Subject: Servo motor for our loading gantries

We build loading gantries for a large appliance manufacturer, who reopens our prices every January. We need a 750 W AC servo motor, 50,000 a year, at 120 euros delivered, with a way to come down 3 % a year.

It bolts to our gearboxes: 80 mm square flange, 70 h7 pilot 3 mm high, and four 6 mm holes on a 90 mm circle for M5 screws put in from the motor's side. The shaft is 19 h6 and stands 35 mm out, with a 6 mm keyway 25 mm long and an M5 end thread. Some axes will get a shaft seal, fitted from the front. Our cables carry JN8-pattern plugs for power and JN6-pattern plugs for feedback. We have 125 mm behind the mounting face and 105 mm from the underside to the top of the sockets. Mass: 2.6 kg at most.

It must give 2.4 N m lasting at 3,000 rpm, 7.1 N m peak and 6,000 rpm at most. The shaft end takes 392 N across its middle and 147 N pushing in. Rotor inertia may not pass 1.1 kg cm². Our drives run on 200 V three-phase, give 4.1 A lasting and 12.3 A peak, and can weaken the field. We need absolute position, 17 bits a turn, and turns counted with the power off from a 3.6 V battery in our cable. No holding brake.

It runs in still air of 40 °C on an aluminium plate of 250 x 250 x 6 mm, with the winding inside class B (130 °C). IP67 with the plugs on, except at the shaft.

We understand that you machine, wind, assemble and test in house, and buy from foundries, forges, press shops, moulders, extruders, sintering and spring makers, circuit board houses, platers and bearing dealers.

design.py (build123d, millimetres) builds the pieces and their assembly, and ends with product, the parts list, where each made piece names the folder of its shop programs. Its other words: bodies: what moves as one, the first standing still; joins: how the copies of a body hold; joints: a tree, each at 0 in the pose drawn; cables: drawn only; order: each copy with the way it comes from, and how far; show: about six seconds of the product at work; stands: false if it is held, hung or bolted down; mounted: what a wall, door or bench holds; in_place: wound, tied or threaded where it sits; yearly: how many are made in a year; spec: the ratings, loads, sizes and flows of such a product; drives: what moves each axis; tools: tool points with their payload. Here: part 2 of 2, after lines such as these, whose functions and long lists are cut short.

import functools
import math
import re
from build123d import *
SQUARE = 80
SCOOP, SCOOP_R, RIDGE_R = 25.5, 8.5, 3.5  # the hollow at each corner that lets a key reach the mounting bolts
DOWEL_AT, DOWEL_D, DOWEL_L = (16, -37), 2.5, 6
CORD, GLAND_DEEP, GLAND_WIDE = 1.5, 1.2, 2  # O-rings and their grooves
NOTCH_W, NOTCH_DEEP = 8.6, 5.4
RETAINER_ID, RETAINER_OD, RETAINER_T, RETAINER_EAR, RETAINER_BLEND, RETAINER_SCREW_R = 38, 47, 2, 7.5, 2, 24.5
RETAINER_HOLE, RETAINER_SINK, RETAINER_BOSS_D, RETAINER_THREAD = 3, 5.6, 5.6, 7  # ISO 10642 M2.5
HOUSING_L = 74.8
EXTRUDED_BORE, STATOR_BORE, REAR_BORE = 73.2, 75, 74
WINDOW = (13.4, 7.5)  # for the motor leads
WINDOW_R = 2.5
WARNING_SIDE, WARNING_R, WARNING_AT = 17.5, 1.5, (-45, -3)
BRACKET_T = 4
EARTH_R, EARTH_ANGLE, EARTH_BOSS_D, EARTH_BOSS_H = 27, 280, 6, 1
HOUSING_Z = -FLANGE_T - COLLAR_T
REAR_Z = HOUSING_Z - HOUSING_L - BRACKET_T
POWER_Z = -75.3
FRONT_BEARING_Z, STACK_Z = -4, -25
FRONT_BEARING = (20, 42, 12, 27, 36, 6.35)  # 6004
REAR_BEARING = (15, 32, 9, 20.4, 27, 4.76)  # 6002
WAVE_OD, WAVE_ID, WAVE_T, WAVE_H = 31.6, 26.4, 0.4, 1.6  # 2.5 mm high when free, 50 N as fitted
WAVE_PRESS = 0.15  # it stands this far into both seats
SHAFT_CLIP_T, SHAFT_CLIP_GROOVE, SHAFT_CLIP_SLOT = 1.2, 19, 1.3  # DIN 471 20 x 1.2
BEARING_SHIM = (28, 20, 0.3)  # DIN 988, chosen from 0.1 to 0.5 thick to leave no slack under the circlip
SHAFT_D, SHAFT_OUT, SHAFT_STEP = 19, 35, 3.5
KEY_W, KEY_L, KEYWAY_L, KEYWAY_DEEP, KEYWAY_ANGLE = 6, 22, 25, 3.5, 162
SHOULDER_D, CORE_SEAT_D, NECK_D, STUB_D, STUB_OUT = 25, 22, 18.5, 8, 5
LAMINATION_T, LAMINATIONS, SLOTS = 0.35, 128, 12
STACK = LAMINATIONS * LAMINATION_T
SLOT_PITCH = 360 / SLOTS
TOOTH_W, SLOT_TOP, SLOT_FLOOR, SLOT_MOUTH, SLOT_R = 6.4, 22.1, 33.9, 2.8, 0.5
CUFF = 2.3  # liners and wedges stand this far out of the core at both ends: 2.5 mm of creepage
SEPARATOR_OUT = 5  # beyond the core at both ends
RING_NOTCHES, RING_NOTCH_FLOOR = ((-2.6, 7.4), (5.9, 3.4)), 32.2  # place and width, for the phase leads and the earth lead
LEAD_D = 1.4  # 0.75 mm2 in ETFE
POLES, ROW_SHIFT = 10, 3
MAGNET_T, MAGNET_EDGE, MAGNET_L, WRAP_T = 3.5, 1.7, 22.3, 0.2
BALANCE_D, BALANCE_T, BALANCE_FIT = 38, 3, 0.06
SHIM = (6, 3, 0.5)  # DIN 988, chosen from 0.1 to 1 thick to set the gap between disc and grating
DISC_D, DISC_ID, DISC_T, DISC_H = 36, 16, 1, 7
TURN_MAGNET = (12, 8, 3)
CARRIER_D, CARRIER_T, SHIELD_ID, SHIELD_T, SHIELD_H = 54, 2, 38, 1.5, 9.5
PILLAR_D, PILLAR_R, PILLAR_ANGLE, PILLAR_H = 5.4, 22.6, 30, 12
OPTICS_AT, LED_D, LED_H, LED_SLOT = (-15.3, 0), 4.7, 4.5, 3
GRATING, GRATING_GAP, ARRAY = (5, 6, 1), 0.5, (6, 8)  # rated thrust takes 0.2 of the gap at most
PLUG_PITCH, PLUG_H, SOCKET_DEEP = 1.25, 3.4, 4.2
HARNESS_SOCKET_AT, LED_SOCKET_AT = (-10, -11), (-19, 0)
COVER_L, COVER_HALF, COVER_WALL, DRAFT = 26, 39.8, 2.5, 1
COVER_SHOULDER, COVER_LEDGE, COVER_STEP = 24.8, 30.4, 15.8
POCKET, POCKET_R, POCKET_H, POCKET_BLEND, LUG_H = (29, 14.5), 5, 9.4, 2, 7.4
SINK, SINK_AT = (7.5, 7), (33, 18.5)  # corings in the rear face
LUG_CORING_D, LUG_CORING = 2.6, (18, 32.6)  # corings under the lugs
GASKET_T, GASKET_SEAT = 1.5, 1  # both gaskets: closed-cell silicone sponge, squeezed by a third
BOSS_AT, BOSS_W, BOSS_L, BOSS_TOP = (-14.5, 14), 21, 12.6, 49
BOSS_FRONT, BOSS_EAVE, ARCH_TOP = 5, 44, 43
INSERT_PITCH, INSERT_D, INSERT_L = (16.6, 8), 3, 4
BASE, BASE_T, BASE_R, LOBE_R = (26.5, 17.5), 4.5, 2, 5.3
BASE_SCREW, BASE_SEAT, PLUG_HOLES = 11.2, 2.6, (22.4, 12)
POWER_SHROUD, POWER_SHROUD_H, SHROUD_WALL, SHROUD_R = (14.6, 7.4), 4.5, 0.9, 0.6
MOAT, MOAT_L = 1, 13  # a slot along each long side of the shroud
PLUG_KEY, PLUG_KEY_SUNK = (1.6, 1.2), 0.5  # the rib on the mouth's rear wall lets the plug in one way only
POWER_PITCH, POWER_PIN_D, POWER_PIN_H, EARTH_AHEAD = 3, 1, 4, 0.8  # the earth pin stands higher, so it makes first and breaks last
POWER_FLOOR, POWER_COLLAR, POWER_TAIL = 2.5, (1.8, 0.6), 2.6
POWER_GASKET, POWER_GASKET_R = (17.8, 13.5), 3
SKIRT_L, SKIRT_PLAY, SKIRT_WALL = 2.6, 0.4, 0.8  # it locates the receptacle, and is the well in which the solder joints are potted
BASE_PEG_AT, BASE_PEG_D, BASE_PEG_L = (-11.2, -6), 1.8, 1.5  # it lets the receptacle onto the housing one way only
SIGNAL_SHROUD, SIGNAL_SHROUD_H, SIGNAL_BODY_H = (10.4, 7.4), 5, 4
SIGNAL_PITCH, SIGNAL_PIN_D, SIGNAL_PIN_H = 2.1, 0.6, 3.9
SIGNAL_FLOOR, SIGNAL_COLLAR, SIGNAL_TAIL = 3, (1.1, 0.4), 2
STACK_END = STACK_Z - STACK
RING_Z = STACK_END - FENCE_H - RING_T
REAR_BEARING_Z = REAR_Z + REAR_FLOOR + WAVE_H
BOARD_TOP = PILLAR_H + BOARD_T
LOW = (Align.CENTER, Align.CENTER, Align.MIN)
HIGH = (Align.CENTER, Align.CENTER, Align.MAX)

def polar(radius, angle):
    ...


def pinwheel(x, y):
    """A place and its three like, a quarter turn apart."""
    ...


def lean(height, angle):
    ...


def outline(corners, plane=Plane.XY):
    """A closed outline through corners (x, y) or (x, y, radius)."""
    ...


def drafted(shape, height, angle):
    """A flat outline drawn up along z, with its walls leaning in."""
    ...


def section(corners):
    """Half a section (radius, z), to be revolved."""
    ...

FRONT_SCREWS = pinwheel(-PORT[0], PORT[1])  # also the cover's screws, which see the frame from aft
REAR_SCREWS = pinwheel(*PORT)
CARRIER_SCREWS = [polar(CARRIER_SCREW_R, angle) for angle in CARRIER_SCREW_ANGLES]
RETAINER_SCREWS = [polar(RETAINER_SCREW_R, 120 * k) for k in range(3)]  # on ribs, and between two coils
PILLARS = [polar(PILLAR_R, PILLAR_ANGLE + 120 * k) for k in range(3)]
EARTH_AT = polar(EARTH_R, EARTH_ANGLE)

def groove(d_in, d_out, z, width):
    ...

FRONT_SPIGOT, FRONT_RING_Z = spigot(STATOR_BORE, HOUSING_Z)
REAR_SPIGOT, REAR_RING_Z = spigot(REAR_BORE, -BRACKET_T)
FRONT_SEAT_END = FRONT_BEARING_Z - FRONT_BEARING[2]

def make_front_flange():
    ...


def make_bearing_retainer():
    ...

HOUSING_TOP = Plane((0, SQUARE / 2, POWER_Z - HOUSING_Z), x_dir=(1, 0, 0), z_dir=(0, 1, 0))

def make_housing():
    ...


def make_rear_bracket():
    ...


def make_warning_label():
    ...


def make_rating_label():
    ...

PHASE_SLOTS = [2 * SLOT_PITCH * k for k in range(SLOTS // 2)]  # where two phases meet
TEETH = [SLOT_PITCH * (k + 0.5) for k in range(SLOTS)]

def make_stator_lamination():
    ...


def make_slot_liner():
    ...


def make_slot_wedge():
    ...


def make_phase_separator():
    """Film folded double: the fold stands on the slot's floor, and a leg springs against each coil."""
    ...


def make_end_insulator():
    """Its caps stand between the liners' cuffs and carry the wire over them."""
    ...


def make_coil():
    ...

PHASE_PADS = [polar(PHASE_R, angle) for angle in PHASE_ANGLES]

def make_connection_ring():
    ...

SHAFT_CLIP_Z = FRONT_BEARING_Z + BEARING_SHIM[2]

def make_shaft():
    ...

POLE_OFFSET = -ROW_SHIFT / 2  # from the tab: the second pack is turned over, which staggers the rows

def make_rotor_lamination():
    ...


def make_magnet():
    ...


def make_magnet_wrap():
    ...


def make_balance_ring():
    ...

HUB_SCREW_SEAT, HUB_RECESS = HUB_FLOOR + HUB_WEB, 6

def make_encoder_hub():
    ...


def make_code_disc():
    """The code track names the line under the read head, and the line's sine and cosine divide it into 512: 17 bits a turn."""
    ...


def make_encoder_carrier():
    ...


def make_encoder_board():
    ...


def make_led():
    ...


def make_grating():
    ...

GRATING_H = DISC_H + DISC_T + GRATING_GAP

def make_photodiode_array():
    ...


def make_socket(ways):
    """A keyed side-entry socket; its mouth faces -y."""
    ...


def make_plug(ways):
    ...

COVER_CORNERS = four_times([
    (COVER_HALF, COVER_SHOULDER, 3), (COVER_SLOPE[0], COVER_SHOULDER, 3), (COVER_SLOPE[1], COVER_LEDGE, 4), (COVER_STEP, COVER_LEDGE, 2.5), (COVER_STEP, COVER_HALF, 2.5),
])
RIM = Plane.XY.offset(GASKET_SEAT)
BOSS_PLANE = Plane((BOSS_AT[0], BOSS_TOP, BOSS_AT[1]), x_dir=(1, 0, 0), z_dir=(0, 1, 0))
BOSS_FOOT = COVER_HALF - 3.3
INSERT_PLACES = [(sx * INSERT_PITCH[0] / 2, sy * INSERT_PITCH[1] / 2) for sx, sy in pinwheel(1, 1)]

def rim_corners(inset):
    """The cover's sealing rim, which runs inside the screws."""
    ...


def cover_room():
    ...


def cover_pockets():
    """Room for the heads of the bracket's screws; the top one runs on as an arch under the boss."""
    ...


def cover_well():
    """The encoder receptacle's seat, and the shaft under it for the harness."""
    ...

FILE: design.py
def make_encoder_cover():
    boss_rear, boss_h = BOSS_AT[1] + BOSS_L / 2, BOSS_TOP - BOSS_FOOT
    with BuildPart() as cover:
        add(drafted(outline(COVER_CORNERS, RIM), COVER_L - GASKET_SEAT, DRAFT))
        fillet(cover.edges().group_by(Axis.Z)[-1], 1)
        lug = SCOOP - (SQUARE / 2 - COVER_HALF)
        with BuildSketch(RIM):  # lugs for the cover's screws
            with PolarLocations(0, 4):
                add(outline([(COVER_STEP - 4, COVER_LEDGE - 2), (lug, COVER_LEDGE - 2), (lug, COVER_HALF, RIDGE_R), (COVER_STEP - 4, COVER_HALF)]))
        extrude(amount=LUG_H - GASKET_SEAT, taper=DRAFT)
        with Locations(*FRONT_SCREWS):  # feet that limit the gasket's squeeze
            Cylinder(3.8, GASKET_SEAT, align=LOW)
        with BuildPart():  # the encoder receptacle's boss
            with BuildSketch(BOSS_PLANE.offset(-boss_h)):
                with Locations((0, BOSS_AT[1] - (BOSS_FRONT + boss_rear) / 2)):
                    RectangleRounded(BOSS_W + 2 * lean(boss_h, DRAFT), boss_rear - BOSS_FRONT + 2 * lean(boss_h, DRAFT), 1.5)
            extrude(amount=boss_h, taper=DRAFT)
            eave = [(BOSS_EAVE - 2, BOSS_FRONT - 1), (BOSS_TOP, boss_rear - BOSS_L), (BOSS_TOP, BOSS_FRONT - 1)]
            extrude(outline(eave, Plane.YZ), amount=SQUARE, both=True, mode=Mode.SUBTRACT)
        add([cover_room(), cover_pockets(), cover_well()], mode=Mode.SUBTRACT)
        with Locations(BOSS_PLANE):
            with Locations(*INSERT_PLACES):
                Cone(INSERT_D / 2 - 0.04, INSERT_D / 2, INSERT_L + 1, align=HIGH, mode=Mode.SUBTRACT)
            with Locations(*[(x, y) for x, y in INSERT_PLACES if x > 0]):  # on the solid side their holes run on as corings
                Cone(1.05, 1.2, BOSS_TOP - COVER_HALF, align=HIGH, mode=Mode.SUBTRACT)
        with Locations(*pinwheel(*LUG_CORING)):
            Cone(LUG_CORING_D / 2, LUG_CORING_D / 2 - lean(LUG_H, DRAFT), LUG_H - 2, align=LOW, mode=Mode.SUBTRACT)
        with Locations(*FRONT_SCREWS):
            Cone(3.4 / 2, 3.4 / 2 + lean(LUG_H, DRAFT), LUG_H, align=LOW, mode=Mode.SUBTRACT)
        for quarter, (x, y) in enumerate(pinwheel(*SINK_AT)):  # corings behind the pockets; the top one stops short of the well
            with BuildSketch(Plane.XY.offset(COVER_L)):
                with Locations((x, y)):
                    RectangleRounded(*SINK, 1.5, rotation=90 * quarter)
            extrude(amount=(BOSS_AT[1] + SIGNAL_SHROUD[1] / 2 if quarter == 1 else POCKET_H) + COVER_WALL - COVER_L, taper=DRAFT, mode=Mode.SUBTRACT)
    return cover.part


GASKET_WEB = 3.5


def make_cover_gasket():
    with BuildPart() as gasket:
        with BuildSketch():
            add(outline(rim_corners(0)))
            add(outline(rim_corners(GASKET_WEB)), mode=Mode.SUBTRACT)
        extrude(amount=GASKET_T)
    return gasket.part


POWER_PINS = [(POWER_PITCH * (k - 1.5), 0) for k in range(4)]  # U, V, W, earth
SIGNAL_PINS = [(SIGNAL_PITCH * (3 - k) / 2, SIGNAL_PITCH / 2 * (-1) ** k) for k in range(7)]
POWER_MOUTH_Z, SIGNAL_MOUTH_Z = BASE_T - MOAT, SIGNAL_FLOOR - SIGNAL_BODY_H
WELL_TOP = POWER_MOUTH_Z - POWER_FLOOR
SKIRT = (WINDOW[0] - SKIRT_PLAY, WINDOW[1] - SKIRT_PLAY)
# Each contact is moulded into its receptacle's floor, where its collar locks it both ways. z = 0 in the middle of the collar.
POWER_COLLAR_Z, SIGNAL_COLLAR_Z = POWER_MOUTH_Z - (POWER_FLOOR + EARTH_AHEAD) / 2, SIGNAL_MOUTH_Z - SIGNAL_FLOOR / 2
POWER_CONTACTS = [(x, y, POWER_COLLAR_Z + EARTH_AHEAD * (k == 3)) for k, (x, y) in enumerate(POWER_PINS)]
SIGNAL_CONTACTS = [(x, y, SIGNAL_COLLAR_Z) for x, y in SIGNAL_PINS]


def contact_profile(d, collar, tip, tail):
    """A pin, a collar and a solder tail."""
    r, outer, half = d / 2, collar[0] / 2, collar[1] / 2
    return [(0, tip), (0.6 * r, tip), (r, tip - r), (r, half), (outer, half), (outer, -half), (r, -half), (r, tail), (0, tail)]


POWER_PROFILE = contact_profile(POWER_PIN_D, POWER_COLLAR, POWER_MOUTH_Z + POWER_PIN_H - POWER_COLLAR_Z, WELL_TOP - POWER_TAIL - POWER_COLLAR_Z)
SIGNAL_PROFILE = contact_profile(SIGNAL_PIN_D, SIGNAL_COLLAR, SIGNAL_MOUTH_Z + SIGNAL_PIN_H - SIGNAL_COLLAR_Z, -SIGNAL_BODY_H - SIGNAL_TAIL - SIGNAL_COLLAR_Z)


@functools.cache
def make_power_contact():
    with BuildPart() as contact:
        revolve(section(POWER_PROFILE), Axis.Z)
    return contact.part


@functools.cache
def make_signal_contact():
    with BuildPart() as contact:
        revolve(section(SIGNAL_PROFILE), Axis.Z)
    return contact.part


@functools.cache
def potting_well():
    with BuildPart() as well:
        with BuildSketch(Plane.XY.offset(-SKIRT_L)):
            RectangleRounded(SKIRT[0] - 2 * SKIRT_WALL, SKIRT[1] - 2 * SKIRT_WALL, WINDOW_R - SKIRT_WALL)
        extrude(amount=SKIRT_L + WELL_TOP, taper=DRAFT / 2)
    return well.part


def make_power_receptacle():
    with BuildPart() as body:
        with BuildSketch() as base:
            RectangleRounded(*BASE, BASE_R)
            with GridLocations(2 * BASE_SCREW, 0, 2, 1):
                Circle(LOBE_R)
            fillet([v for v in base.vertices() if abs(abs(v.X) - BASE[0] / 2) < 0.01 and abs(v.Y) < LOBE_R], 1)
        extrude(amount=BASE_T)
        draft(body.faces().filter_by(Plane.XY, reverse=True), Plane.XY, DRAFT)
        top = Plane.XY.offset(BASE_T)
        with BuildSketch(top):
            RectangleRounded(*POWER_SHROUD, SHROUD_R)
        extrude(amount=POWER_SHROUD_H, taper=DRAFT / 2)
        with BuildSketch(top):
            with GridLocations(0, POWER_SHROUD[1] + MOAT, 1, 2):
                SlotOverall(MOAT_L, MOAT)
        extrude(amount=-MOAT, mode=Mode.SUBTRACT)
        mouth = (POWER_SHROUD[0] - 2 * SHROUD_WALL, POWER_SHROUD[1] - 2 * SHROUD_WALL)
        with BuildSketch(top.offset(POWER_SHROUD_H)):
            RectangleRounded(*mouth, SHROUD_R / 2)
        extrude(amount=POWER_MOUTH_Z - BASE_T - POWER_SHROUD_H, taper=DRAFT / 2, mode=Mode.SUBTRACT)
        with BuildSketch(Plane.XY.offset(POWER_MOUTH_Z)):  # keys the plug
            with Locations((0, (mouth[1] - PLUG_KEY[1] + SHROUD_WALL / 2) / 2)):
                Rectangle(PLUG_KEY[0], PLUG_KEY[1] + SHROUD_WALL / 2)
        extrude(amount=BASE_T + POWER_SHROUD_H - PLUG_KEY_SUNK - POWER_MOUTH_Z, taper=DRAFT / 2)
        with BuildSketch():  # the gasket's seat
            RectangleRounded(POWER_GASKET[0] + 0.6, POWER_GASKET[1] + 0.6, POWER_GASKET_R)
        extrude(amount=GASKET_SEAT, mode=Mode.SUBTRACT)
        with BuildSketch(Plane.XY.offset(GASKET_SEAT)):
            RectangleRounded(*SKIRT, WINDOW_R)
        extrude(amount=-GASKET_SEAT - SKIRT_L, taper=DRAFT / 2)
        add(potting_well(), mode=Mode.SUBTRACT)
        with Locations(BASE_PEG_AT):
            Cone(BASE_PEG_D / 2 - 0.1, BASE_PEG_D / 2, BASE_PEG_L, align=HIGH)
        with Locations(*POWER_CONTACTS):
            add(make_power_contact(), mode=Mode.SUBTRACT)
        with GridLocations(2 * BASE_SCREW, 0, 2, 1):
            Cylinder(2.4 / 2, BASE_SEAT, align=LOW, mode=Mode.SUBTRACT)
            with Locations((0, 0, BASE_SEAT)):
                Cone(2.25, 2.3, BASE_T - BASE_SEAT, align=LOW, mode=Mode.SUBTRACT)
        with Locations(top):
            with GridLocations(*PLUG_HOLES, 2, 2):  # for the plug's screws
                Cone(0.85, 0.95, BASE_T - 1.2, align=HIGH, mode=Mode.SUBTRACT)
    return body.part


LEAD_LAP, LEAD_SLANT = (POWER_PIN_D + LEAD_D) / 2, 20  # each lead is lapped on the aft side of its tail, and leaves slanting aft
LEAD_ROOT = WELL_TOP - POWER_TAIL + 1.4


def make_potting():
    """Epoxy over the four solder joints and the ends of the leads' insulation."""
    with BuildPart() as potting:
        add(potting_well())
        with Locations(*POWER_CONTACTS):
            add(make_power_contact(), mode=Mode.SUBTRACT)
        with Locations(*[Location((x, y + LEAD_LAP - 0.3, LEAD_ROOT), (LEAD_SLANT, 0, 0)) for x, y in POWER_PINS]):
            Cylinder(LEAD_D / 2, 2 * SKIRT_L, align=HIGH, mode=Mode.SUBTRACT)
    return potting.part


def make_power_gasket():
    with BuildPart() as gasket:
        with BuildSketch():
            RectangleRounded(*POWER_GASKET, POWER_GASKET_R)
            RectangleRounded(*WINDOW, WINDOW_R, mode=Mode.SUBTRACT)
        extrude(amount=GASKET_T)
    return gasket.part


def make_encoder_receptacle():
    with BuildPart() as body:
        with BuildSketch() as waist:
            RectangleRounded(*SIGNAL_SHROUD, 1)
        extrude(amount=SIGNAL_SHROUD_H, taper=DRAFT / 2)
        extrude(waist.sketch, amount=-SIGNAL_BODY_H, taper=DRAFT)
        with BuildSketch(Plane.XY.offset(SIGNAL_SHROUD_H)) as mouth:
            Rectangle(SIGNAL_SHROUD[0] - 2 * SHROUD_WALL, SIGNAL_SHROUD[1] - 2 * SHROUD_WALL)
            chamfer(mouth.vertices().group_by(Axis.Y)[0], 1)  # keys the plug
        extrude(amount=SIGNAL_MOUTH_Z - SIGNAL_SHROUD_H, taper=DRAFT / 2, mode=Mode.SUBTRACT)
        with Locations(*SIGNAL_CONTACTS):
            add(make_signal_contact(), mode=Mode.SUBTRACT)
    return body.part


# ---------------------------------------------------------------- standard parts


def ball_track(bearing, play=0):
    """The room that the balls sweep."""
    return Pos(0, 0, bearing[2] / 2) * Torus((bearing[3] + bearing[4]) / 4, bearing[5] / 2 + play, mode=Mode.PRIVATE)


def make_inner_ring(bearing):
    with BuildPart() as ring:
        revolve(groove(bearing[0], bearing[3], 0, bearing[2]), Axis.Z)
        chamfer(ring.edges().filter_by(GeomType.CIRCLE).group_by(SortBy.RADIUS)[0], 0.5)
        add(ball_track(bearing, 0.03), mode=Mode.SUBTRACT)
    return ring.part


def make_outer_ring(bearing):
    with BuildPart() as ring:
        revolve(groove(bearing[4], bearing[1], 0, bearing[2]), Axis.Z)
        chamfer(ring.edges().filter_by(GeomType.CIRCLE).group_by(SortBy.RADIUS)[-1], 0.5)
        revolve(groove(bearing[3] + 0.1, bearing[4], 0.3, bearing[2] - 0.6), Axis.Z)  # seals, with the balls between them
        add(ball_track(bearing))
    return ring.part


def make_ring(outside, bore, thickness):
    with BuildPart() as ring:
        revolve(groove(bore, outside, 0, thickness), Axis.Z)
    return ring.part


def make_insert():
    with BuildPart() as insert:
        revolve(groove(2, INSERT_D, -INSERT_L, INSERT_L), Axis.Z)
    return insert.part


def make_o_ring(bore):
    with BuildPart() as ring:
        Torus((bore + CORD) / 2, CORD / 2)
    return ring.part


def make_wave_washer():
    wave, turns = (WAVE_H - WAVE_T) / 2 + WAVE_PRESS, range(0, 360, 10)
    rims = [Edge.make_spline([(*polar(d / 2, a), wave + polar(wave, 3 * a)[0]) for a in turns], periodic=True) for d in (WAVE_ID, WAVE_OD)]
    with BuildPart() as washer:
        extrude(Face.make_surface_from_curves(*rims), amount=WAVE_T, dir=(0, 0, 1))
    return washer.part


def make_shaft_circlip(lug=4, back=2.6, hole=2, gap=3.6):
    inner, across = SHAFT_CLIP_GROOVE / 2, (gap + lug) / 2
    down = math.sqrt((inner + lug - hole) ** 2 - across**2)
    with BuildPart() as ring:
        with BuildSketch() as flat:
            with Locations((0, 0.2 * back)):
                Circle(inner + 0.8 * back)
            with Locations((-across, -0.6 * inner), (across, -0.6 * inner)):
                Rectangle(lug, inner + lug, align=(Align.CENTER, Align.MAX))
            Circle(inner + lug, mode=Mode.INTERSECT)
            Circle(inner, mode=Mode.SUBTRACT)
            Rectangle(gap, inner + 2 * lug, align=(Align.CENTER, Align.MAX), mode=Mode.SUBTRACT)
            fillet(flat.vertices(), 0.15 * back)
            with Locations((-across, -down), (across, -down)):
                Circle(hole / 2, mode=Mode.SUBTRACT)
        extrude(amount=SHAFT_CLIP_T)
    return ring.part


def make_key():
    with BuildPart() as key:
        Box(KEY_W, KEY_W, KEY_L, align=(Align.MIN, Align.CENTER, Align.MAX))
        chamfer(key.edges(), 0.3)
    return key.part


def make_dowel():
    with BuildPart() as pin:
        Cylinder(DOWEL_D / 2, DOWEL_L, align=LOW)
        chamfer(pin.edges().filter_by(GeomType.CIRCLE), 0.2)
    return pin.part


def make_cap_screw(d, length):
    head, key = {3: (5.5, 2.5), 4: (7, 3)}[d]
    with BuildPart() as screw:
        Cylinder(d / 2, length, align=HIGH)
        chamfer(screw.edges().group_by(Axis.Z)[0], 0.12 * d)
        Cylinder(head / 2, d, align=LOW)
        chamfer(screw.edges().group_by(Axis.Z)[-1], 0.09 * d)
        with BuildSketch(Plane.XY.offset(d)):
            RegularPolygon(key / 2, 6, major_radius=False)
        extrude(amount=-0.55 * d, mode=Mode.SUBTRACT)
    return screw.part


def make_countersunk_screw(d=2.5, length=8, key=1.5):
    with BuildPart() as screw:
        revolve(section([(0, 0), (RETAINER_SINK / 2, 0), (d / 2, (d - RETAINER_SINK) / 2), (d / 2, 0.1 * d - length), (0.4 * d, -length), (0, -length)]), Axis.Z)
        with BuildSketch():
            RegularPolygon(key / 2, 6, major_radius=False)
        extrude(amount=-0.44 * d, mode=Mode.SUBTRACT)
    return screw.part


def make_pan_screw(d, length):
    head, high, point = {2: (4, 1.6, 0.24), 2.2: (4.2, 1.83, 0.8), 2.5: (5, 2.1, 0.3), 3: (5.6, 2.4, 0.36)}[d]
    with BuildPart() as screw:
        Cylinder(d / 2, length, align=HIGH)
        chamfer(screw.edges().group_by(Axis.Z)[0], point)
        Cylinder(head / 2, high, align=LOW)
        fillet(screw.edges().group_by(Axis.Z)[-1], high / 2)
        with BuildSketch(Plane.XY.offset(high)):
            Rectangle(0.55 * head, 0.12 * head)
            Rectangle(0.12 * head, 0.55 * head)
        extrude(amount=-0.6 * high, mode=Mode.SUBTRACT)
    return screw.part


def make_spring_washer(outside, bore, thickness):
    with BuildPart() as washer:
        revolve(groove(bore, outside, 0, thickness), Axis.Z)
        with Locations(Location((outside / 2, 0, thickness / 2), (30, 0, 0))):
            Box(outside / 2, 0.3, 4 * thickness, mode=Mode.SUBTRACT)
    return washer.part


TAG_T, TAG_EYE_AT = 0.3, 10.5
M4_LOCK, M3_LOCK, M3_WASHER = (7.6, 4.1, 0.9), (6.2, 3.1, 0.8), (7, 3.2, 0.5)


def make_earth_tag():
    with BuildPart() as tag:
        with BuildSketch():
            Circle(5.5 / 2)
            SlotCenterPoint((TAG_EYE_AT / 2, 0), (TAG_EYE_AT, 0), 3)
            Circle(3.2 / 2, mode=Mode.SUBTRACT)
            with Locations((TAG_EYE_AT, 0)):
                Circle(1.4 / 2, mode=Mode.SUBTRACT)
        extrude(amount=TAG_T)
    return tag.part


# ---------------------------------------------------------------- places

MOTOR = Location(Plane((0, 0, SQUARE / 2), x_dir=(0, 1, 0), z_dir=(1, 0, 0)))
ROTOR = MOTOR * Rot(0, 0, KEYWAY_ANGLE)
AFT = MOTOR * Location((0, 0, REAR_Z), (0, 180, 0))
POWER = MOTOR * Pos(0, 0, HOUSING_Z) * Location(HOUSING_TOP)
SIGNAL = AFT * Location(BOSS_PLANE)
EARTH = AFT * Pos(*EARTH_AT, -BRACKET_T - EARTH_BOSS_H) * Rot(0, 0, EARTH_ANGLE - 90) * Rot(180, 0, 0)
RETAINER = MOTOR * Pos(0, 0, FRONT_SEAT_END) * Rot(180, 0, 0)
PACKS = (ROTOR * Pos(0, 0, STACK_Z - STACK / 2), ROTOR * Pos(0, 0, STACK_Z - STACK / 2) * Rot(180, 0, 0))
HARNESS_SOCKET = AFT * Pos(*HARNESS_SOCKET_AT, BOARD_TOP)
LED_SOCKET = AFT * Pos(*LED_SOCKET_AT, BOARD_TOP) * Rot(0, 0, -90)
PLUG = Pos(0, -0.5, PLUG_H / 2)
ROW = LAMINATIONS // 2


def copies(shape, frame, places, z=0):
    return [frame * Pos(x, y, z) * shape for x, y in places]


if __name__ == "__main__":
    stator_lamination, liner, wedge, insulator, coil = make_stator_lamination(), make_slot_liner(), make_slot_wedge(), make_end_insulator(), make_coil()
    rotor_lamination, magnet, balance_ring, dowel = make_rotor_lamination(), make_magnet(), make_balance_ring(), make_dowel()
    separator = make_phase_separator()
    assembly = Compound(children=[
        MOTOR * Pos(0, 0, HOUSING_Z) * make_housing(),  # Housing-1
        MOTOR * make_front_flange(),  # Front flange-1
        AFT * make_rear_bracket(),  # Rear bracket-1
        MOTOR * Pos(0, 0, FRONT_RING_Z) * make_o_ring(STATOR_BORE - 2 * CORD),  # Front O-ring-1
        AFT * Pos(0, 0, REAR_RING_Z) * make_o_ring(REAR_BORE - 2 * CORD),  # Rear O-ring-1
        MOTOR * Pos(*DOWEL_AT, HOUSING_Z - DOWEL_L / 2) * dowel,  # Dowel-1
        AFT * Pos(*DOWEL_AT, -BRACKET_T - DOWEL_L / 2) * dowel,  # Dowel-2
        *copies(make_spring_washer(*M4_LOCK), MOTOR, FRONT_SCREWS, -NOTCH_DEEP),  # Flange lock washer
        *copies(make_cap_screw(4, 16), MOTOR, FRONT_SCREWS, M4_LOCK[2] - NOTCH_DEEP),  # Flange screw
        *copies(make_cap_screw(4, 12), AFT, REAR_SCREWS),  # Bracket screw
        Location((WARNING_AT[0], -SQUARE / 2, SQUARE / 2 + WARNING_AT[1]), (90, 0, 0)) * make_warning_label(),  # Warning label-1
        Location((HOUSING_Z - HOUSING_L / 2, SQUARE / 2, SQUARE / 2), (-90, 0, 0)) * make_rating_label(),  # Rating label-1
        *[MOTOR * Pos(0, 0, STACK_END + k * LAMINATION_T) * stator_lamination for k in range(LAMINATIONS)],  # Stator lamination
        *[MOTOR * Pos(0, 0, STACK_END - CUFF) * Rot(0, 0, k * SLOT_PITCH) * liner for k in range(SLOTS)],  # Slot liner
        MOTOR * Pos(0, 0, STACK_Z) * insulator,  # End insulator-1
        MOTOR * Pos(0, 0, STACK_END) * Rot(0, 180, 0) * insulator,  # End insulator-2
        *[MOTOR * Pos(0, 0, STACK_Z - STACK / 2) * Rot(0, 0, angle) * coil for angle in TEETH],  # Coil
        *[MOTOR * Rot(0, 0, k * SLOT_PITCH) * Pos(SLOT_TOP, 0, STACK_Z - STACK / 2) * Rot(0, 90, 0) * wedge for k in range(SLOTS)],  # Slot wedge
        *[MOTOR * Pos(0, 0, STACK_END - SEPARATOR_OUT) * Rot(0, 0, angle) * separator for angle in PHASE_SLOTS],  # Phase separator
        MOTOR * Pos(0, 0, RING_Z) * make_connection_ring(),  # Connection ring-1
        ROTOR * make_shaft(),  # Shaft-1
        ROTOR * Pos(SHAFT_D / 2 - KEYWAY_DEEP, 0, SHAFT_OUT) * make_key(),  # Key-1
        ROTOR * Pos(0, 0, STACK_Z) * balance_ring,  # Balance ring-1
        ROTOR * Pos(0, 0, STACK_END - BALANCE_T) * balance_ring,  # Balance ring-2
        *[pack * Pos(0, 0, k * LAMINATION_T) * rotor_lamination for pack in PACKS for k in range(ROW)],  # Rotor lamination
        *[ROTOR * Pos(0, 0, STACK_Z - row * STACK / 2 - MAGNET_L) * Rot(0, 0, 360 / POLES * k + POLE_OFFSET + row * ROW_SHIFT) * magnet for row in range(2) for k in range(POLES)],  # Magnet
        ROTOR * Pos(0, 0, STACK_END) * make_magnet_wrap(),  # Magnet wrap-1
        MOTOR * Pos(0, 0, FRONT_SEAT_END) * make_inner_ring(FRONT_BEARING),  # Front bearing inner ring-1
        MOTOR * Pos(0, 0, FRONT_SEAT_END) * make_outer_ring(FRONT_BEARING),  # Front bearing outer ring-1
        RETAINER * make_bearing_retainer(),  # Bearing retainer-1
        *copies(make_countersunk_screw(), RETAINER, RETAINER_SCREWS, RETAINER_T),  # Retainer screw
        MOTOR * Pos(0, 0, FRONT_BEARING_Z) * make_ring(*BEARING_SHIM),  # Bearing shim-1
        MOTOR * Pos(0, 0, SHAFT_CLIP_Z) * make_shaft_circlip(),  # Shaft circlip-1
        MOTOR * Pos(0, 0, REAR_BEARING_Z) * make_inner_ring(REAR_BEARING),  # Rear bearing inner ring-1
        MOTOR * Pos(0, 0, REAR_BEARING_Z) * make_outer_ring(REAR_BEARING),  # Rear bearing outer ring-1
        MOTOR * Pos(0, 0, REAR_BEARING_Z - WAVE_H - WAVE_PRESS) * make_wave_washer(),  # Wave washer-1
        EARTH * make_earth_tag(),  # Earth tag-1
        EARTH * Pos(0, 0, TAG_T) * make_spring_washer(*M3_LOCK),  # Earth lock washer-1
        EARTH * Pos(0, 0, TAG_T + M3_LOCK[2]) * make_pan_screw(3, 5),  # Earth screw-1
        POWER * make_power_gasket(),  # Power gasket-1
        POWER * make_power_receptacle(),  # Power receptacle-1
        *[POWER * Pos(*place) * make_power_contact() for place in POWER_CONTACTS],  # Power contact
        POWER * make_potting(),  # Potting-1
        *copies(make_pan_screw(2, 5), POWER, [(-BASE_SCREW, 0), (BASE_SCREW, 0)], BASE_SEAT),  # Receptacle screw
        AFT * make_encoder_carrier(),  # Encoder carrier-1
        *copies(make_pan_screw(2.5, 6), AFT, CARRIER_SCREWS, CARRIER_T),  # Carrier screw
        AFT * Pos(*OPTICS_AT, CARRIER_T) * make_led(),  # LED-1
        AFT * Pos(0, 0, STUB_OUT) * make_ring(*SHIM),  # Gap shim-1
        AFT * make_encoder_hub(),  # Encoder hub-1
        AFT * Pos(0, 0, DISC_H) * make_code_disc(),  # Code disc-1
        AFT * Pos(0, 0, DISC_H + DISC_T) * make_ring(*TURN_MAGNET),  # Turn magnet-1
        AFT * Pos(0, 0, HUB_SCREW_SEAT) * make_cap_screw(3, 8),  # Hub screw-1
        AFT * Pos(0, 0, PILLAR_H) * make_encoder_board(),  # Encoder board-1
        AFT * Pos(*OPTICS_AT, GRATING_H + GRATING[2]) * make_photodiode_array(),  # Photodiode array-1
        AFT * Pos(*OPTICS_AT, GRATING_H) * make_grating(),  # Grating-1
        *copies(make_pan_screw(2.2, 6.5), AFT, PILLARS, BOARD_TOP),  # Board screw
        HARNESS_SOCKET * make_socket(7),  # Harness socket-1
        HARNESS_SOCKET * PLUG * make_plug(7),  # Harness plug-1
        LED_SOCKET * make_socket(2),  # Emitter socket-1
        LED_SOCKET * PLUG * make_plug(2),  # Emitter plug-1
        AFT * make_cover_gasket(),  # Cover gasket-1
        AFT * make_encoder_cover(),  # Encoder cover-1
        *copies(make_ring(*M3_WASHER), AFT, FRONT_SCREWS, LUG_H),  # Cover washer
        *copies(make_cap_screw(3, 12), AFT, FRONT_SCREWS, LUG_H + M3_WASHER[2]),  # Cover screw
        *copies(make_insert(), SIGNAL, INSERT_PLACES),  # Insert
        SIGNAL * make_encoder_receptacle(),  # Encoder receptacle-1
        *[SIGNAL * Pos(*place) * make_signal_contact() for place in SIGNAL_CONTACTS],  # Signal contact
    ])


# ---------------------------------------------------------------- product

FORE, BACK, UP, DOWN, NEAR, FAR = [1, 0, 0], [-1, 0, 0], [0, 0, 1], [0, 0, -1], [0, -1, 0], [0, 1, 0]
RATED_TORQUE, PEAK_TORQUE, TOP_RPM, RADIAL_LOAD, THRUST = 2.4, 7.1, 6000, 392, 147
LOAD_POINT = [SHAFT_OUT / 2, 0, SQUARE / 2]


def named(piece, count):
    return [f"{piece}-{k + 1}" for k in range(count)]


def spot(frame, *point):
    return [round(v, 3) for v in (frame * Pos(*point)).position]


def heading(frame, *way):
    return [round(v, 4) for v in ((frame * Pos(*way)).position - frame.position).normalized()]


def wire(d, colour, frame, *way):
    return {"d": d, "finish": f"{colour} plastic", "through": [["frame", spot(frame, *point), heading(frame, *direction)] for point, direction in way]}


def put(what, side, travel):
    return {"put": [what] if isinstance(what, str) else what, "from": side, "travel": travel}


def made(folder, material, finish, **more):
    return {"folder": folder, "material": material, "finish": finish, **more}


def bought(name, material, finish, grams, **more):
    return {"bought": name, "material": material, "finish": finish, "grams": grams, **more}


STATOR_SHEETS, ROTOR_SHEETS, COILS, MAGNETS = named("Stator lamination", LAMINATIONS), named("Rotor lamination", LAMINATIONS), named("Coil", SLOTS), named("Magnet", 2 * POLES)
SEPARATORS, PACK_SHEETS = named("Phase separator", len(PHASE_SLOTS)), (ROTOR_SHEETS[:ROW], ROTOR_SHEETS[ROW:])
LEAD_Z = RING_Z - LEAD_D / 2 - 0.5  # the phase leads lie on the connection ring in a bead of silicone
LOOP_R, LOOP_Z = 28.5, RING_Z - 2.6  # the earth lead's half turn lets the bracket be held beside the housing for its screw
TAG_EYE = (MOTOR.inverse() * EARTH * Pos(TAG_EYE_AT, 0, TAG_T)).position
PLUG_END, PLUG_MID, LOOP_H = SOCKET_DEEP / 2 + 1.5, BOARD_TOP + PLUG_H / 2, BOARD_TOP + 4.5


def lane(radius, angle, sense, z):
    """A point on a circle round the axis, with the way along it."""
    return (*polar(radius, angle), z), (*polar(sense, angle + 90), 0)


def from_tail(x):
    """From a solder joint out through the potting."""
    slant = (0, -1, -lean(1, LEAD_SLANT))
    return [((x, SQUARE / 2 + LEAD_ROOT - drop, POWER_Z - LEAD_LAP + 0.3 - lean(drop, LEAD_SLANT)), slant) for drop in (0, LEAD_ROOT + SKIRT_L)]


def phase_way(k):
    """Straight in through the ring's notch to a pad, without slack."""
    (pin, _), pad, x = POWER_PINS[k], PHASE_PADS[k], RING_NOTCHES[0][0] + 2.2 * (k - 1)
    return *from_tail(pin), ((x, RING_NOTCH_FLOOR - 0.5, LEAD_Z), (0.1 * (x - pin), -1, 0)), ((*pad, RING_Z - 0.3), (0.2 * (pad[0] - x), -1, 0.3))


PHASE_LEADS = [wire(LEAD_D, colour, MOTOR, *phase_way(k)) for k, colour in enumerate(("red", "white", "blue"))]
EARTH_LEAD = wire(
    LEAD_D, "green", MOTOR, *from_tail(POWER_PINS[3][0]), ((RING_NOTCHES[1][0], RING_NOTCH_FLOOR + 0.5, LEAD_Z), (0.4, -1, -0.3)),
    *[lane(LOOP_R, angle, -1, LOOP_Z) for angle in (55, 20, -15, -55)], (tuple(TAG_EYE), (-1, -0.3, -0.3)),
)


def harness_way(k):
    """From a signal contact down the well and two thirds of the way round the board's centre, so that the cover can be laid aside while it is plugged in."""
    (dx, dz), (x, y), step = SIGNAL_PINS[k], HARNESS_SOCKET_AT, PLUG_PITCH * (k - 3)
    well, ring = BOSS_AT[0] + dx, 14 - 0.7 * step
    return (
        ((well, BOSS_TOP - SIGNAL_BODY_H - SIGNAL_TAIL, BOSS_AT[1] - dz), (0, -1, 0)), ((well, COVER_SHOULDER + 1, BOSS_AT[1] + 2), (0, -1, 0.2)),
        lane(ring, 90, -1, LOOP_H), lane(ring, 0, -1, LOOP_H), ((ring, y, LOOP_H), (0, -1, 0)), ((x + 7, y - PLUG_END - 7 + 0.7 * step, LOOP_H - 1.5), (-1, 0, -0.2)),
        ((x + step, y - PLUG_END, PLUG_MID), (0, 1, 0)),
    )


HARNESS = [wire(0.7, colour, AFT, *harness_way(k)) for k, colour in enumerate(("red", "black", "blue", "purple", "orange", "brown", "green"))]
LED_LEADS = [
    wire(
        0.5, colour, AFT, ((OPTICS_AT[0] - LED_D / 2, y, CARRIER_T + 1), (-1, 0, 0)), ((-CARRIER_D / 2 - 2, y, CARRIER_T + 5), (0, 0, 1)),
        ((-CARRIER_D / 2 - 2, y, PLUG_MID - 3), (0, 0, 1)), ((LED_SOCKET_AT[0] - PLUG_END, y, PLUG_MID), (1, 0, 0)),
    )
    for colour, y in (("red", PLUG_PITCH / 2), ("black", -PLUG_PITCH / 2))
]

product = {
    "name": "AC servo motor, 750 W, 80 mm flange",
    "yearly": 50000,
    "pieces": {
        "Housing": made("housing", "aluminium 6063-T6", "anodised aluminium"),
        "Front flange": made("front_flange", "aluminium A380", "aluminium"),
        "Rear bracket": made("rear_bracket", "aluminium A380", "aluminium"),
        "Bearing retainer": made("bearing_retainer", "steel DC01", "zinc steel"),
        "Warning label": made("warning_label", "PET", "#e3cb22 plastic"),
        "Rating label": made("rating_label", "PET", "#d8d8d4 plastic"),

        "Stator lamination": made("stator_lamination", "electrical steel M270-35A", "dark steel"),
        "Slot liner": made("slot_liner", "PET", "white plastic"),
        "Slot wedge": made("slot_wedge", "PET", "white plastic"),
        "Phase separator": made("phase_separator", "PET", "white plastic"),
        "End insulator": made("end_insulator", "PBT-GF30 V0", "black plastic"),
        "Coil": made("coil", "copper", "copper", flexible=True),
        "Connection ring": made("connection_ring", "FR4", "green"),
        "Shaft": made("shaft", "steel C45", "polished steel"),
        "Rotor lamination": made("rotor_lamination", "electrical steel M270-35A", "dark steel"),
        "Balance ring": made("balance_ring", "aluminium 6061-T6", "aluminium"),
        "Encoder hub": made("encoder_hub", "brass C360", "brass"),
        "Encoder carrier": made("encoder_carrier", "PPS-GF40", "#cdbf9f plastic"),
        "Encoder board": made("encoder_board", "FR4", "green"),
        "Encoder cover": made("encoder_cover", "PBT-GF30 V0", "black plastic"),
        "Cover gasket": made("cover_gasket", "foam", "black rubber"),  # both gaskets are closed-cell silicone sponge
        "Power receptacle": made("power_receptacle", "PBT-GF30 V0", "black plastic"),
        "Power gasket": made("power_gasket", "foam", "black rubber"),
        "Encoder receptacle": made("encoder_receptacle", "PBT-GF30 V0", "black plastic"),
        "Power contact": made("power_contact", "brass C260", "gold"),
        "Signal contact": made("signal_contact", "brass C260", "gold"),
        "Magnet": bought("arc magnet N48SH, R17 x 3.5 x 22.3, 150 C", "neodymium magnet", "nickel", 5.2),
        "Magnet wrap": bought("resin-impregnated glass banding tape 0.2 x 10", "glass fibre tape", "#c9b877 plastic", 2.2),
        "Front bearing inner ring": {"bought": "BEARING 6004"},  # both bearings are sealed, C3 and come whole; balls and seals are one with the outer ring
        "Front bearing outer ring": {"bought": "BEARING 6004"},
        "Rear bearing inner ring": {"bought": "BEARING 6002"},
        "Rear bearing outer ring": {"bought": "BEARING 6002"},
        "Bearing shim": bought("shim ring 20 x 28 x 0.3, steel, DIN 988", "steel", "bright steel", 0.7),
        "Shaft circlip": bought("shaft circlip DIN 471 20 x 1.2, groove 19 x 1.3", "spring steel", "blackened spring steel", 1.3, flexible=True),
        "Wave washer": bought("wave spring washer for bearing 6002, 31.6 x 26.4 x 0.4, free height 2.5, 50 N", "spring steel", "bright steel", 0.74, flexible=True),
        "Key": bought("square-ended parallel key DIN6885 B 6 x 6 x 22, steel C45", "steel C45", "steel", 6.2),
        "Front O-ring": {"bought": "ORING 72x1.5", "material": "rubber NBR"},
        "Rear O-ring": {"bought": "ORING 71x1.5", "material": "rubber NBR"},
        "Dowel": {"bought": "ISO2338 2.5x6"},
        # Every machine screw without a lock washer is precoated with thread locker.
        "Flange screw": {"bought": "ISO4762 M4x16", "finish": "blackened steel"},
        "Flange lock washer": bought("spring lock washer M4, DIN 127 B, 4.1 x 7.6 x 0.9", "zinc steel", "zinc steel", 0.19),
        "Retainer screw": {"bought": "ISO10642 M2.5x8"},
        "Bracket screw": {"bought": "ISO4762 M4x12", "finish": "dark steel"},
        "Cover screw": {"bought": "ISO4762 M3x12", "finish": "blackened steel"},
        "Cover washer": {"bought": "ISO7089 M3", "finish": "blackened steel"},
        "Receptacle screw": {"bought": "ISO7045 M2x5", "finish": "nickel"},
        "Carrier screw": {"bought": "ISO7045 M2.5x6"},
        "Gap shim": bought("shim ring 3 x 6 x 0.5, steel, DIN 988", "steel", "bright steel", 0.08),
        "Hub screw": {"bought": "ISO4762 M3x8", "finish": "stainless steel"},
        "Board screw": {"bought": "TAPPING 2.2x6.5"},
        "Earth screw": {"bought": "ISO7045 M3x5"},
        "Earth lock washer": bought("spring lock washer M3, DIN 127 B, 3.1 x 6.2 x 0.8", "zinc steel", "zinc steel", 0.11),
        "Earth tag": bought("solder tag M3, straight", "brass, tinned", "tinned", 0.1),
        "Potting": bought("epoxy potting compound, flame-retardant, 155 C", "epoxy", "black plastic", 0.3),
        "Insert": {"bought": "INSERT M2x4", "finish": "brass"},
        "Code disc": bought("chrome-on-glass absolute code disc 36 x 16 x 1, 256 lines and chain code", "glass", "chrome", 2),
        "Grating": bought("chrome-on-glass index grating 5 x 6 x 1", "glass", "clear", 0.1),
        "Photodiode array": bought("photodiode array with amplifiers 6 x 8, 3.3 V 15 mA", "silicon in epoxy", "black plastic", 0.3),
        "LED": bought("collimated infrared LED 850 nm, 4.7 mm, 1.6 V 20 mA", "epoxy", "clear", 0.2),
        "Turn magnet": bought("ring magnet 12 x 8 x 3, magnetised across, neodymium", "neodymium magnet", "nickel", 1.4),
        "Harness socket": bought("keyed board socket 1.25 mm, 7 ways, 1 A", "PA6", "white plastic", 0.2),
        "Harness plug": bought("keyed crimp plug 1.25 mm, 7 ways, 1 A", "PA6", "orange plastic", 0.15),
        "Emitter socket": bought("keyed board socket 1.25 mm, 2 ways, 1 A", "PA6", "white plastic", 0.1),
        "Emitter plug": bought("keyed crimp plug 1.25 mm, 2 ways, 1 A", "PA6", "orange plastic", 0.05),
    },
    "bodies": {
        "frame": ["Housing-1"],
        "rotor": [
            "Shaft-1", "Key-1", *named("Balance ring", 2), *ROTOR_SHEETS, *MAGNETS, "Magnet wrap-1", "Front bearing inner ring-1", "Rear bearing inner ring-1",
            "Bearing shim-1", "Shaft circlip-1", "Gap shim-1", "Encoder hub-1", "Code disc-1", "Turn magnet-1", "Hub screw-1",
        ],
    },
    "joins": [
        *[[a, b, "glue"] for a, b in zip(STATOR_SHEETS, STATOR_SHEETS[1:])],  # self-bonding varnish
        *[[sheet, "Housing-1", "press"] for sheet in STATOR_SHEETS],  # shrunk into the heated housing with retaining compound
        ["End insulator-1", STATOR_SHEETS[-1], "glue"], ["End insulator-2", STATOR_SHEETS[0], "glue"],  # the stator is dipped in varnish
        *[[liner, STATOR_SHEETS[ROW], "glue"] for liner in named("Slot liner", SLOTS)],  # the varnish holds liners, coils and wedges along the whole slot
        *[[coil, "End insulator-1", "glue"] for coil in COILS],
        *[[wedge, liner, "glue"] for wedge, liner in zip(named("Slot wedge", SLOTS), named("Slot liner", SLOTS))],
        *[[separator, COILS[2 * k], "glue"] for k, separator in enumerate(SEPARATORS)],
        *[[coil, "Connection ring-1", "solder"] for coil in COILS],
        ["Connection ring-1", "End insulator-2", "glue"],
        *[[a, b, "glue"] for pack in PACK_SHEETS for a, b in zip(pack, pack[1:])],  # self-bonding varnish makes two packs
        *[[sheet, "Shaft-1", "glue"] for sheet in ROTOR_SHEETS],  # the tabs carry the torque, and retaining compound takes up the play
        *[[ring, "Shaft-1", "press"] for ring in named("Balance ring", 2)],
        *[[magnet, f"Balance ring-{k // POLES + 1}", "glue"] for k, magnet in enumerate(MAGNETS)],  # bedded in epoxy on every sheet of its row, which takes the torque
        *[["Magnet wrap-1", magnet, "glue"] for magnet in MAGNETS],  # its resin is cured in place
        ["Key-1", "Shaft-1", "press"],
        ["Front bearing inner ring-1", "Shaft-1", "press"], ["Rear bearing inner ring-1", "Shaft-1", "press"], ["Front bearing outer ring-1", "Front flange-1", "press"],
        *[[dowel, "Housing-1", "press"] for dowel in named("Dowel", 2)],
        ["Warning label-1", "Housing-1", "glue"], ["Rating label-1", "Housing-1", "glue"],
        *[[contact, "Power receptacle-1", "overmould"] for contact in named("Power contact", 4)], ["Potting-1", "Power receptacle-1", "glue"],
        *[[contact, "Encoder receptacle-1", "overmould"] for contact in named("Signal contact", 7)],
        *[[insert, "Encoder cover-1", "press"] for insert in named("Insert", 4)],  # knurled and set in hot
        ["Encoder receptacle-1", "Encoder cover-1", "glue"], ["Cover gasket-1", "Encoder cover-1", "glue"],  # the gasket is self-adhesive
        ["LED-1", "Encoder carrier-1", "glue"], ["Code disc-1", "Encoder hub-1", "glue"], ["Turn magnet-1", "Encoder hub-1", "glue"], ["Grating-1", "Photodiode array-1", "glue"],
        *[[part, "Encoder board-1", "solder"] for part in ("Photodiode array-1", "Harness socket-1", "Emitter socket-1")],
        ["Harness plug-1", "Harness socket-1", "press"], ["Emitter plug-1", "Emitter socket-1", "press"],  # friction locks that a hand pulls apart
    ],
    "joints": [{"name": "shaft", "type": "hinge", "on": "frame", "moves": "rotor", "at": [FRONT_BEARING_Z - FRONT_BEARING[2] / 2, 0, SQUARE / 2], "axis": FORE}],
    # The lasting torque is rated in air of 40 C, with the flange on an aluminium plate of 250 x 250 x 6.
    "drives": [{
        "joint": "shaft", "by": ["Coil-1", "Magnet-1"],
        "rated": RATED_TORQUE, "peak": PEAK_TORQUE, "speed": TOP_RPM * 6, "brake": False,
    }],
    "tools": [{"on": "Shaft-1", "at": LOAD_POINT, "payload_kg": round(RADIAL_LOAD / 9.81)}],  # a motor has no payload: this is its rated radial load
    # Rails, all from the servo drive in its cabinet, which also holds the fuses, overload protection, safe torque off and the dynamic brake:
    #   200 V three-phase, 4.1 A, 12.3 A peak: power contacts U, V, W, three 0.75 mm2 leads, connection ring in 0.14 mm copper, twelve coils in star
    #   earth: the fourth power contact, a 0.75 mm2 lead, the tag on the rear bracket
    #   5 V, 0.15 A: signal contacts 1 and 2, harness, encoder board; its 3.3 V regulator feeds controller
    #   3.6 V battery, 0.1 mA: signal contacts 5 and 6, harness, changeover diodes, turn counter and its two sensors
    #   position: RS-485 on signal contacts 3 and 4, shield on 7; the LED takes 20 mA from the board by its own two leads
    "cables": [*PHASE_LEADS, EARTH_LEAD, *HARNESS, *LED_LEADS],
    "order": [
        {"put": ["Housing-1"]},
        {"group": "stator", "steps": [
            {"put": STATOR_SHEETS[:1]}, *[put(sheet, FORE, 2) for sheet in STATOR_SHEETS[1:]],
            put(named("Slot liner", SLOTS), FORE, 49), put("End insulator-1", FORE, 6), put("End insulator-2", BACK, 6),
            *[{"put": [coil], "in_place": "wound"} for coil in COILS],
            put(named("Slot wedge", SLOTS), FORE, 55), put(SEPARATORS, FORE, 58), put("Connection ring-1", BACK, 5),
        ]},
        put("@stator", FORE, 71), put("Dowel-1", FORE, 5), put("Dowel-2", BACK, 5),
        # The receptacle comes with its four leads soldered on and potted. They go in through the window, and the phases are soldered to the ring through the open rear end.
        {"group": "power receptacle", "steps": [{"put": ["Power receptacle-1"]}, put(named("Power contact", 4), DOWN, 10), {"put": ["Potting-1"], "in_place": "poured"}]},
        put("Power gasket-1", UP, 5), put("@power receptacle", UP, 10), put(named("Receptacle screw", 2), UP, 12),
        *[{"group": name, "steps": [{"put": pack[:1]}, *[put(sheet, side, 2) for sheet in pack[1:]]]} for name, pack, side in zip(("front pack", "rear pack"), PACK_SHEETS, (FORE, BACK))],
        {"group": "rotor", "steps": [
            {"put": ["Shaft-1"]}, put("Balance ring-1", BACK, 75), put("@front pack", BACK, 73), put("@rear pack", BACK, 50),
            *[put(magnet, heading(ROTOR, *polar(1, 360 / POLES * k + POLE_OFFSET + k // POLES * ROW_SHIFT), 0), 5) for k, magnet in enumerate(MAGNETS)],
            put("Balance ring-2", BACK, 30), {"put": ["Magnet wrap-1"], "in_place": "wound"},
            put(["Rear bearing inner ring-1", "Rear bearing outer ring-1"], BACK, 22),
        ]},
        {"group": "front end", "steps": [
            {"put": ["Front flange-1"]}, put("Front O-ring-1", BACK, 10), put(["Front bearing inner ring-1", "Front bearing outer ring-1"], BACK, 18),
            put("Bearing retainer-1", BACK, 6), put(named("Retainer screw", 3), BACK, 12), put("@rotor", BACK, 56), put("Bearing shim-1", FORE, 42), put("Shaft circlip-1", FORE, 42),
        ]},
        put("@front end", FORE, 88), put(named("Flange lock washer", 4), FORE, 10), put(named("Flange screw", 4), FORE, 25),
        {"group": "rear end", "steps": [
            {"put": ["Rear bracket-1"]}, put("Rear O-ring-1", FORE, 10), put("Earth tag-1", FORE, 10), put("Earth lock washer-1", FORE, 10), put("Earth screw-1", FORE, 15),
            put("Wave washer-1", FORE, 14),
        ]},
        put("@rear end", BACK, 22), put(named("Bracket screw", 4), BACK, 15),
        put("Encoder carrier-1", BACK, 8), put(named("Carrier screw", 3), BACK, 18), put("LED-1", BACK, 12),
        # The shim is chosen by gauging the hub's flange from the pillars. The screw alone clamps the hub on it, with ten times the torque that the hub's inertia asks.
        put("Gap shim-1", BACK, 10), put("Encoder hub-1", BACK, 16), put("Hub screw-1", BACK, 15),
        # The disc is centred within 0.003 on the turning shaft, using the play on its seat, before its adhesive is cured by light.
        put("Code disc-1", BACK, 6), put("Turn magnet-1", BACK, 5),
        # The grating is aligned to the board's peg holes under a camera. The finished encoder stores its error against a master, and the angles of phase U and the turn magnet.
        {"group": "board", "steps": [
            {"put": ["Encoder board-1"]}, put(["Harness socket-1", "Emitter socket-1"], BACK, 5), put("Photodiode array-1", FORE, 5), put("Grating-1", FORE, 5),
        ]},
        put("@board", BACK, 8), put(named("Board screw", 3), BACK, 12), put("Emitter plug-1", FAR, 6), put("Harness plug-1", DOWN, 6),
        {"group": "encoder receptacle", "steps": [{"put": ["Encoder receptacle-1"]}, put(named("Signal contact", 7), DOWN, 10)]},
        {"group": "cover", "steps": [{"put": ["Encoder cover-1"]}, put(named("Insert", 4), UP, 6), put("@encoder receptacle", UP, 8), put("Cover gasket-1", FORE, 5)]},
        put("@cover", BACK, 22), put(named("Cover washer", 4), BACK, 20), put(named("Cover screw", 4), BACK, 32),
        put("Warning label-1", NEAR, 5), put("Rating label-1", FAR, 5), put("Key-1", heading(ROTOR, 1, 0, 0), 6),
    ],
    "show": [
        {"move": {"shaft": -90}, "seconds": 0.7}, {"move": {"shaft": -180}, "seconds": 0.7}, {"move": {"shaft": 0}, "seconds": 0.9},
        {"move": {"shaft": 1080}, "seconds": 2.5, "steady": True}, {"move": {"shaft": 720}, "seconds": 1.2},
    ],
    "stands": False, "mounted": ["Front flange-1"],  # in use it hangs on its flange
    "spec": {
        "size": [SHAFT_OUT - REAR_Z + COVER_L, SQUARE, SQUARE / 2 + BOSS_TOP + SIGNAL_SHROUD_H], "grams": 2385, "volts": 200, "watts": 750,
        "ip": 67,  # with both plugs on, and not where the shaft leaves
        "mates": [["Front flange-1", "PCD 90"], ["Shaft-1", "M5"]],
        "loads": [
            {"on": "Shaft-1", "newtons": RADIAL_LOAD, "way": DOWN, "at": LOAD_POINT}, {"on": "Shaft-1", "newtons": THRUST, "way": BACK, "at": [SHAFT_OUT, 0, SQUARE / 2]},
            {"joint": "shaft", "newton_metres": PEAK_TORQUE},
        ],
    },
}
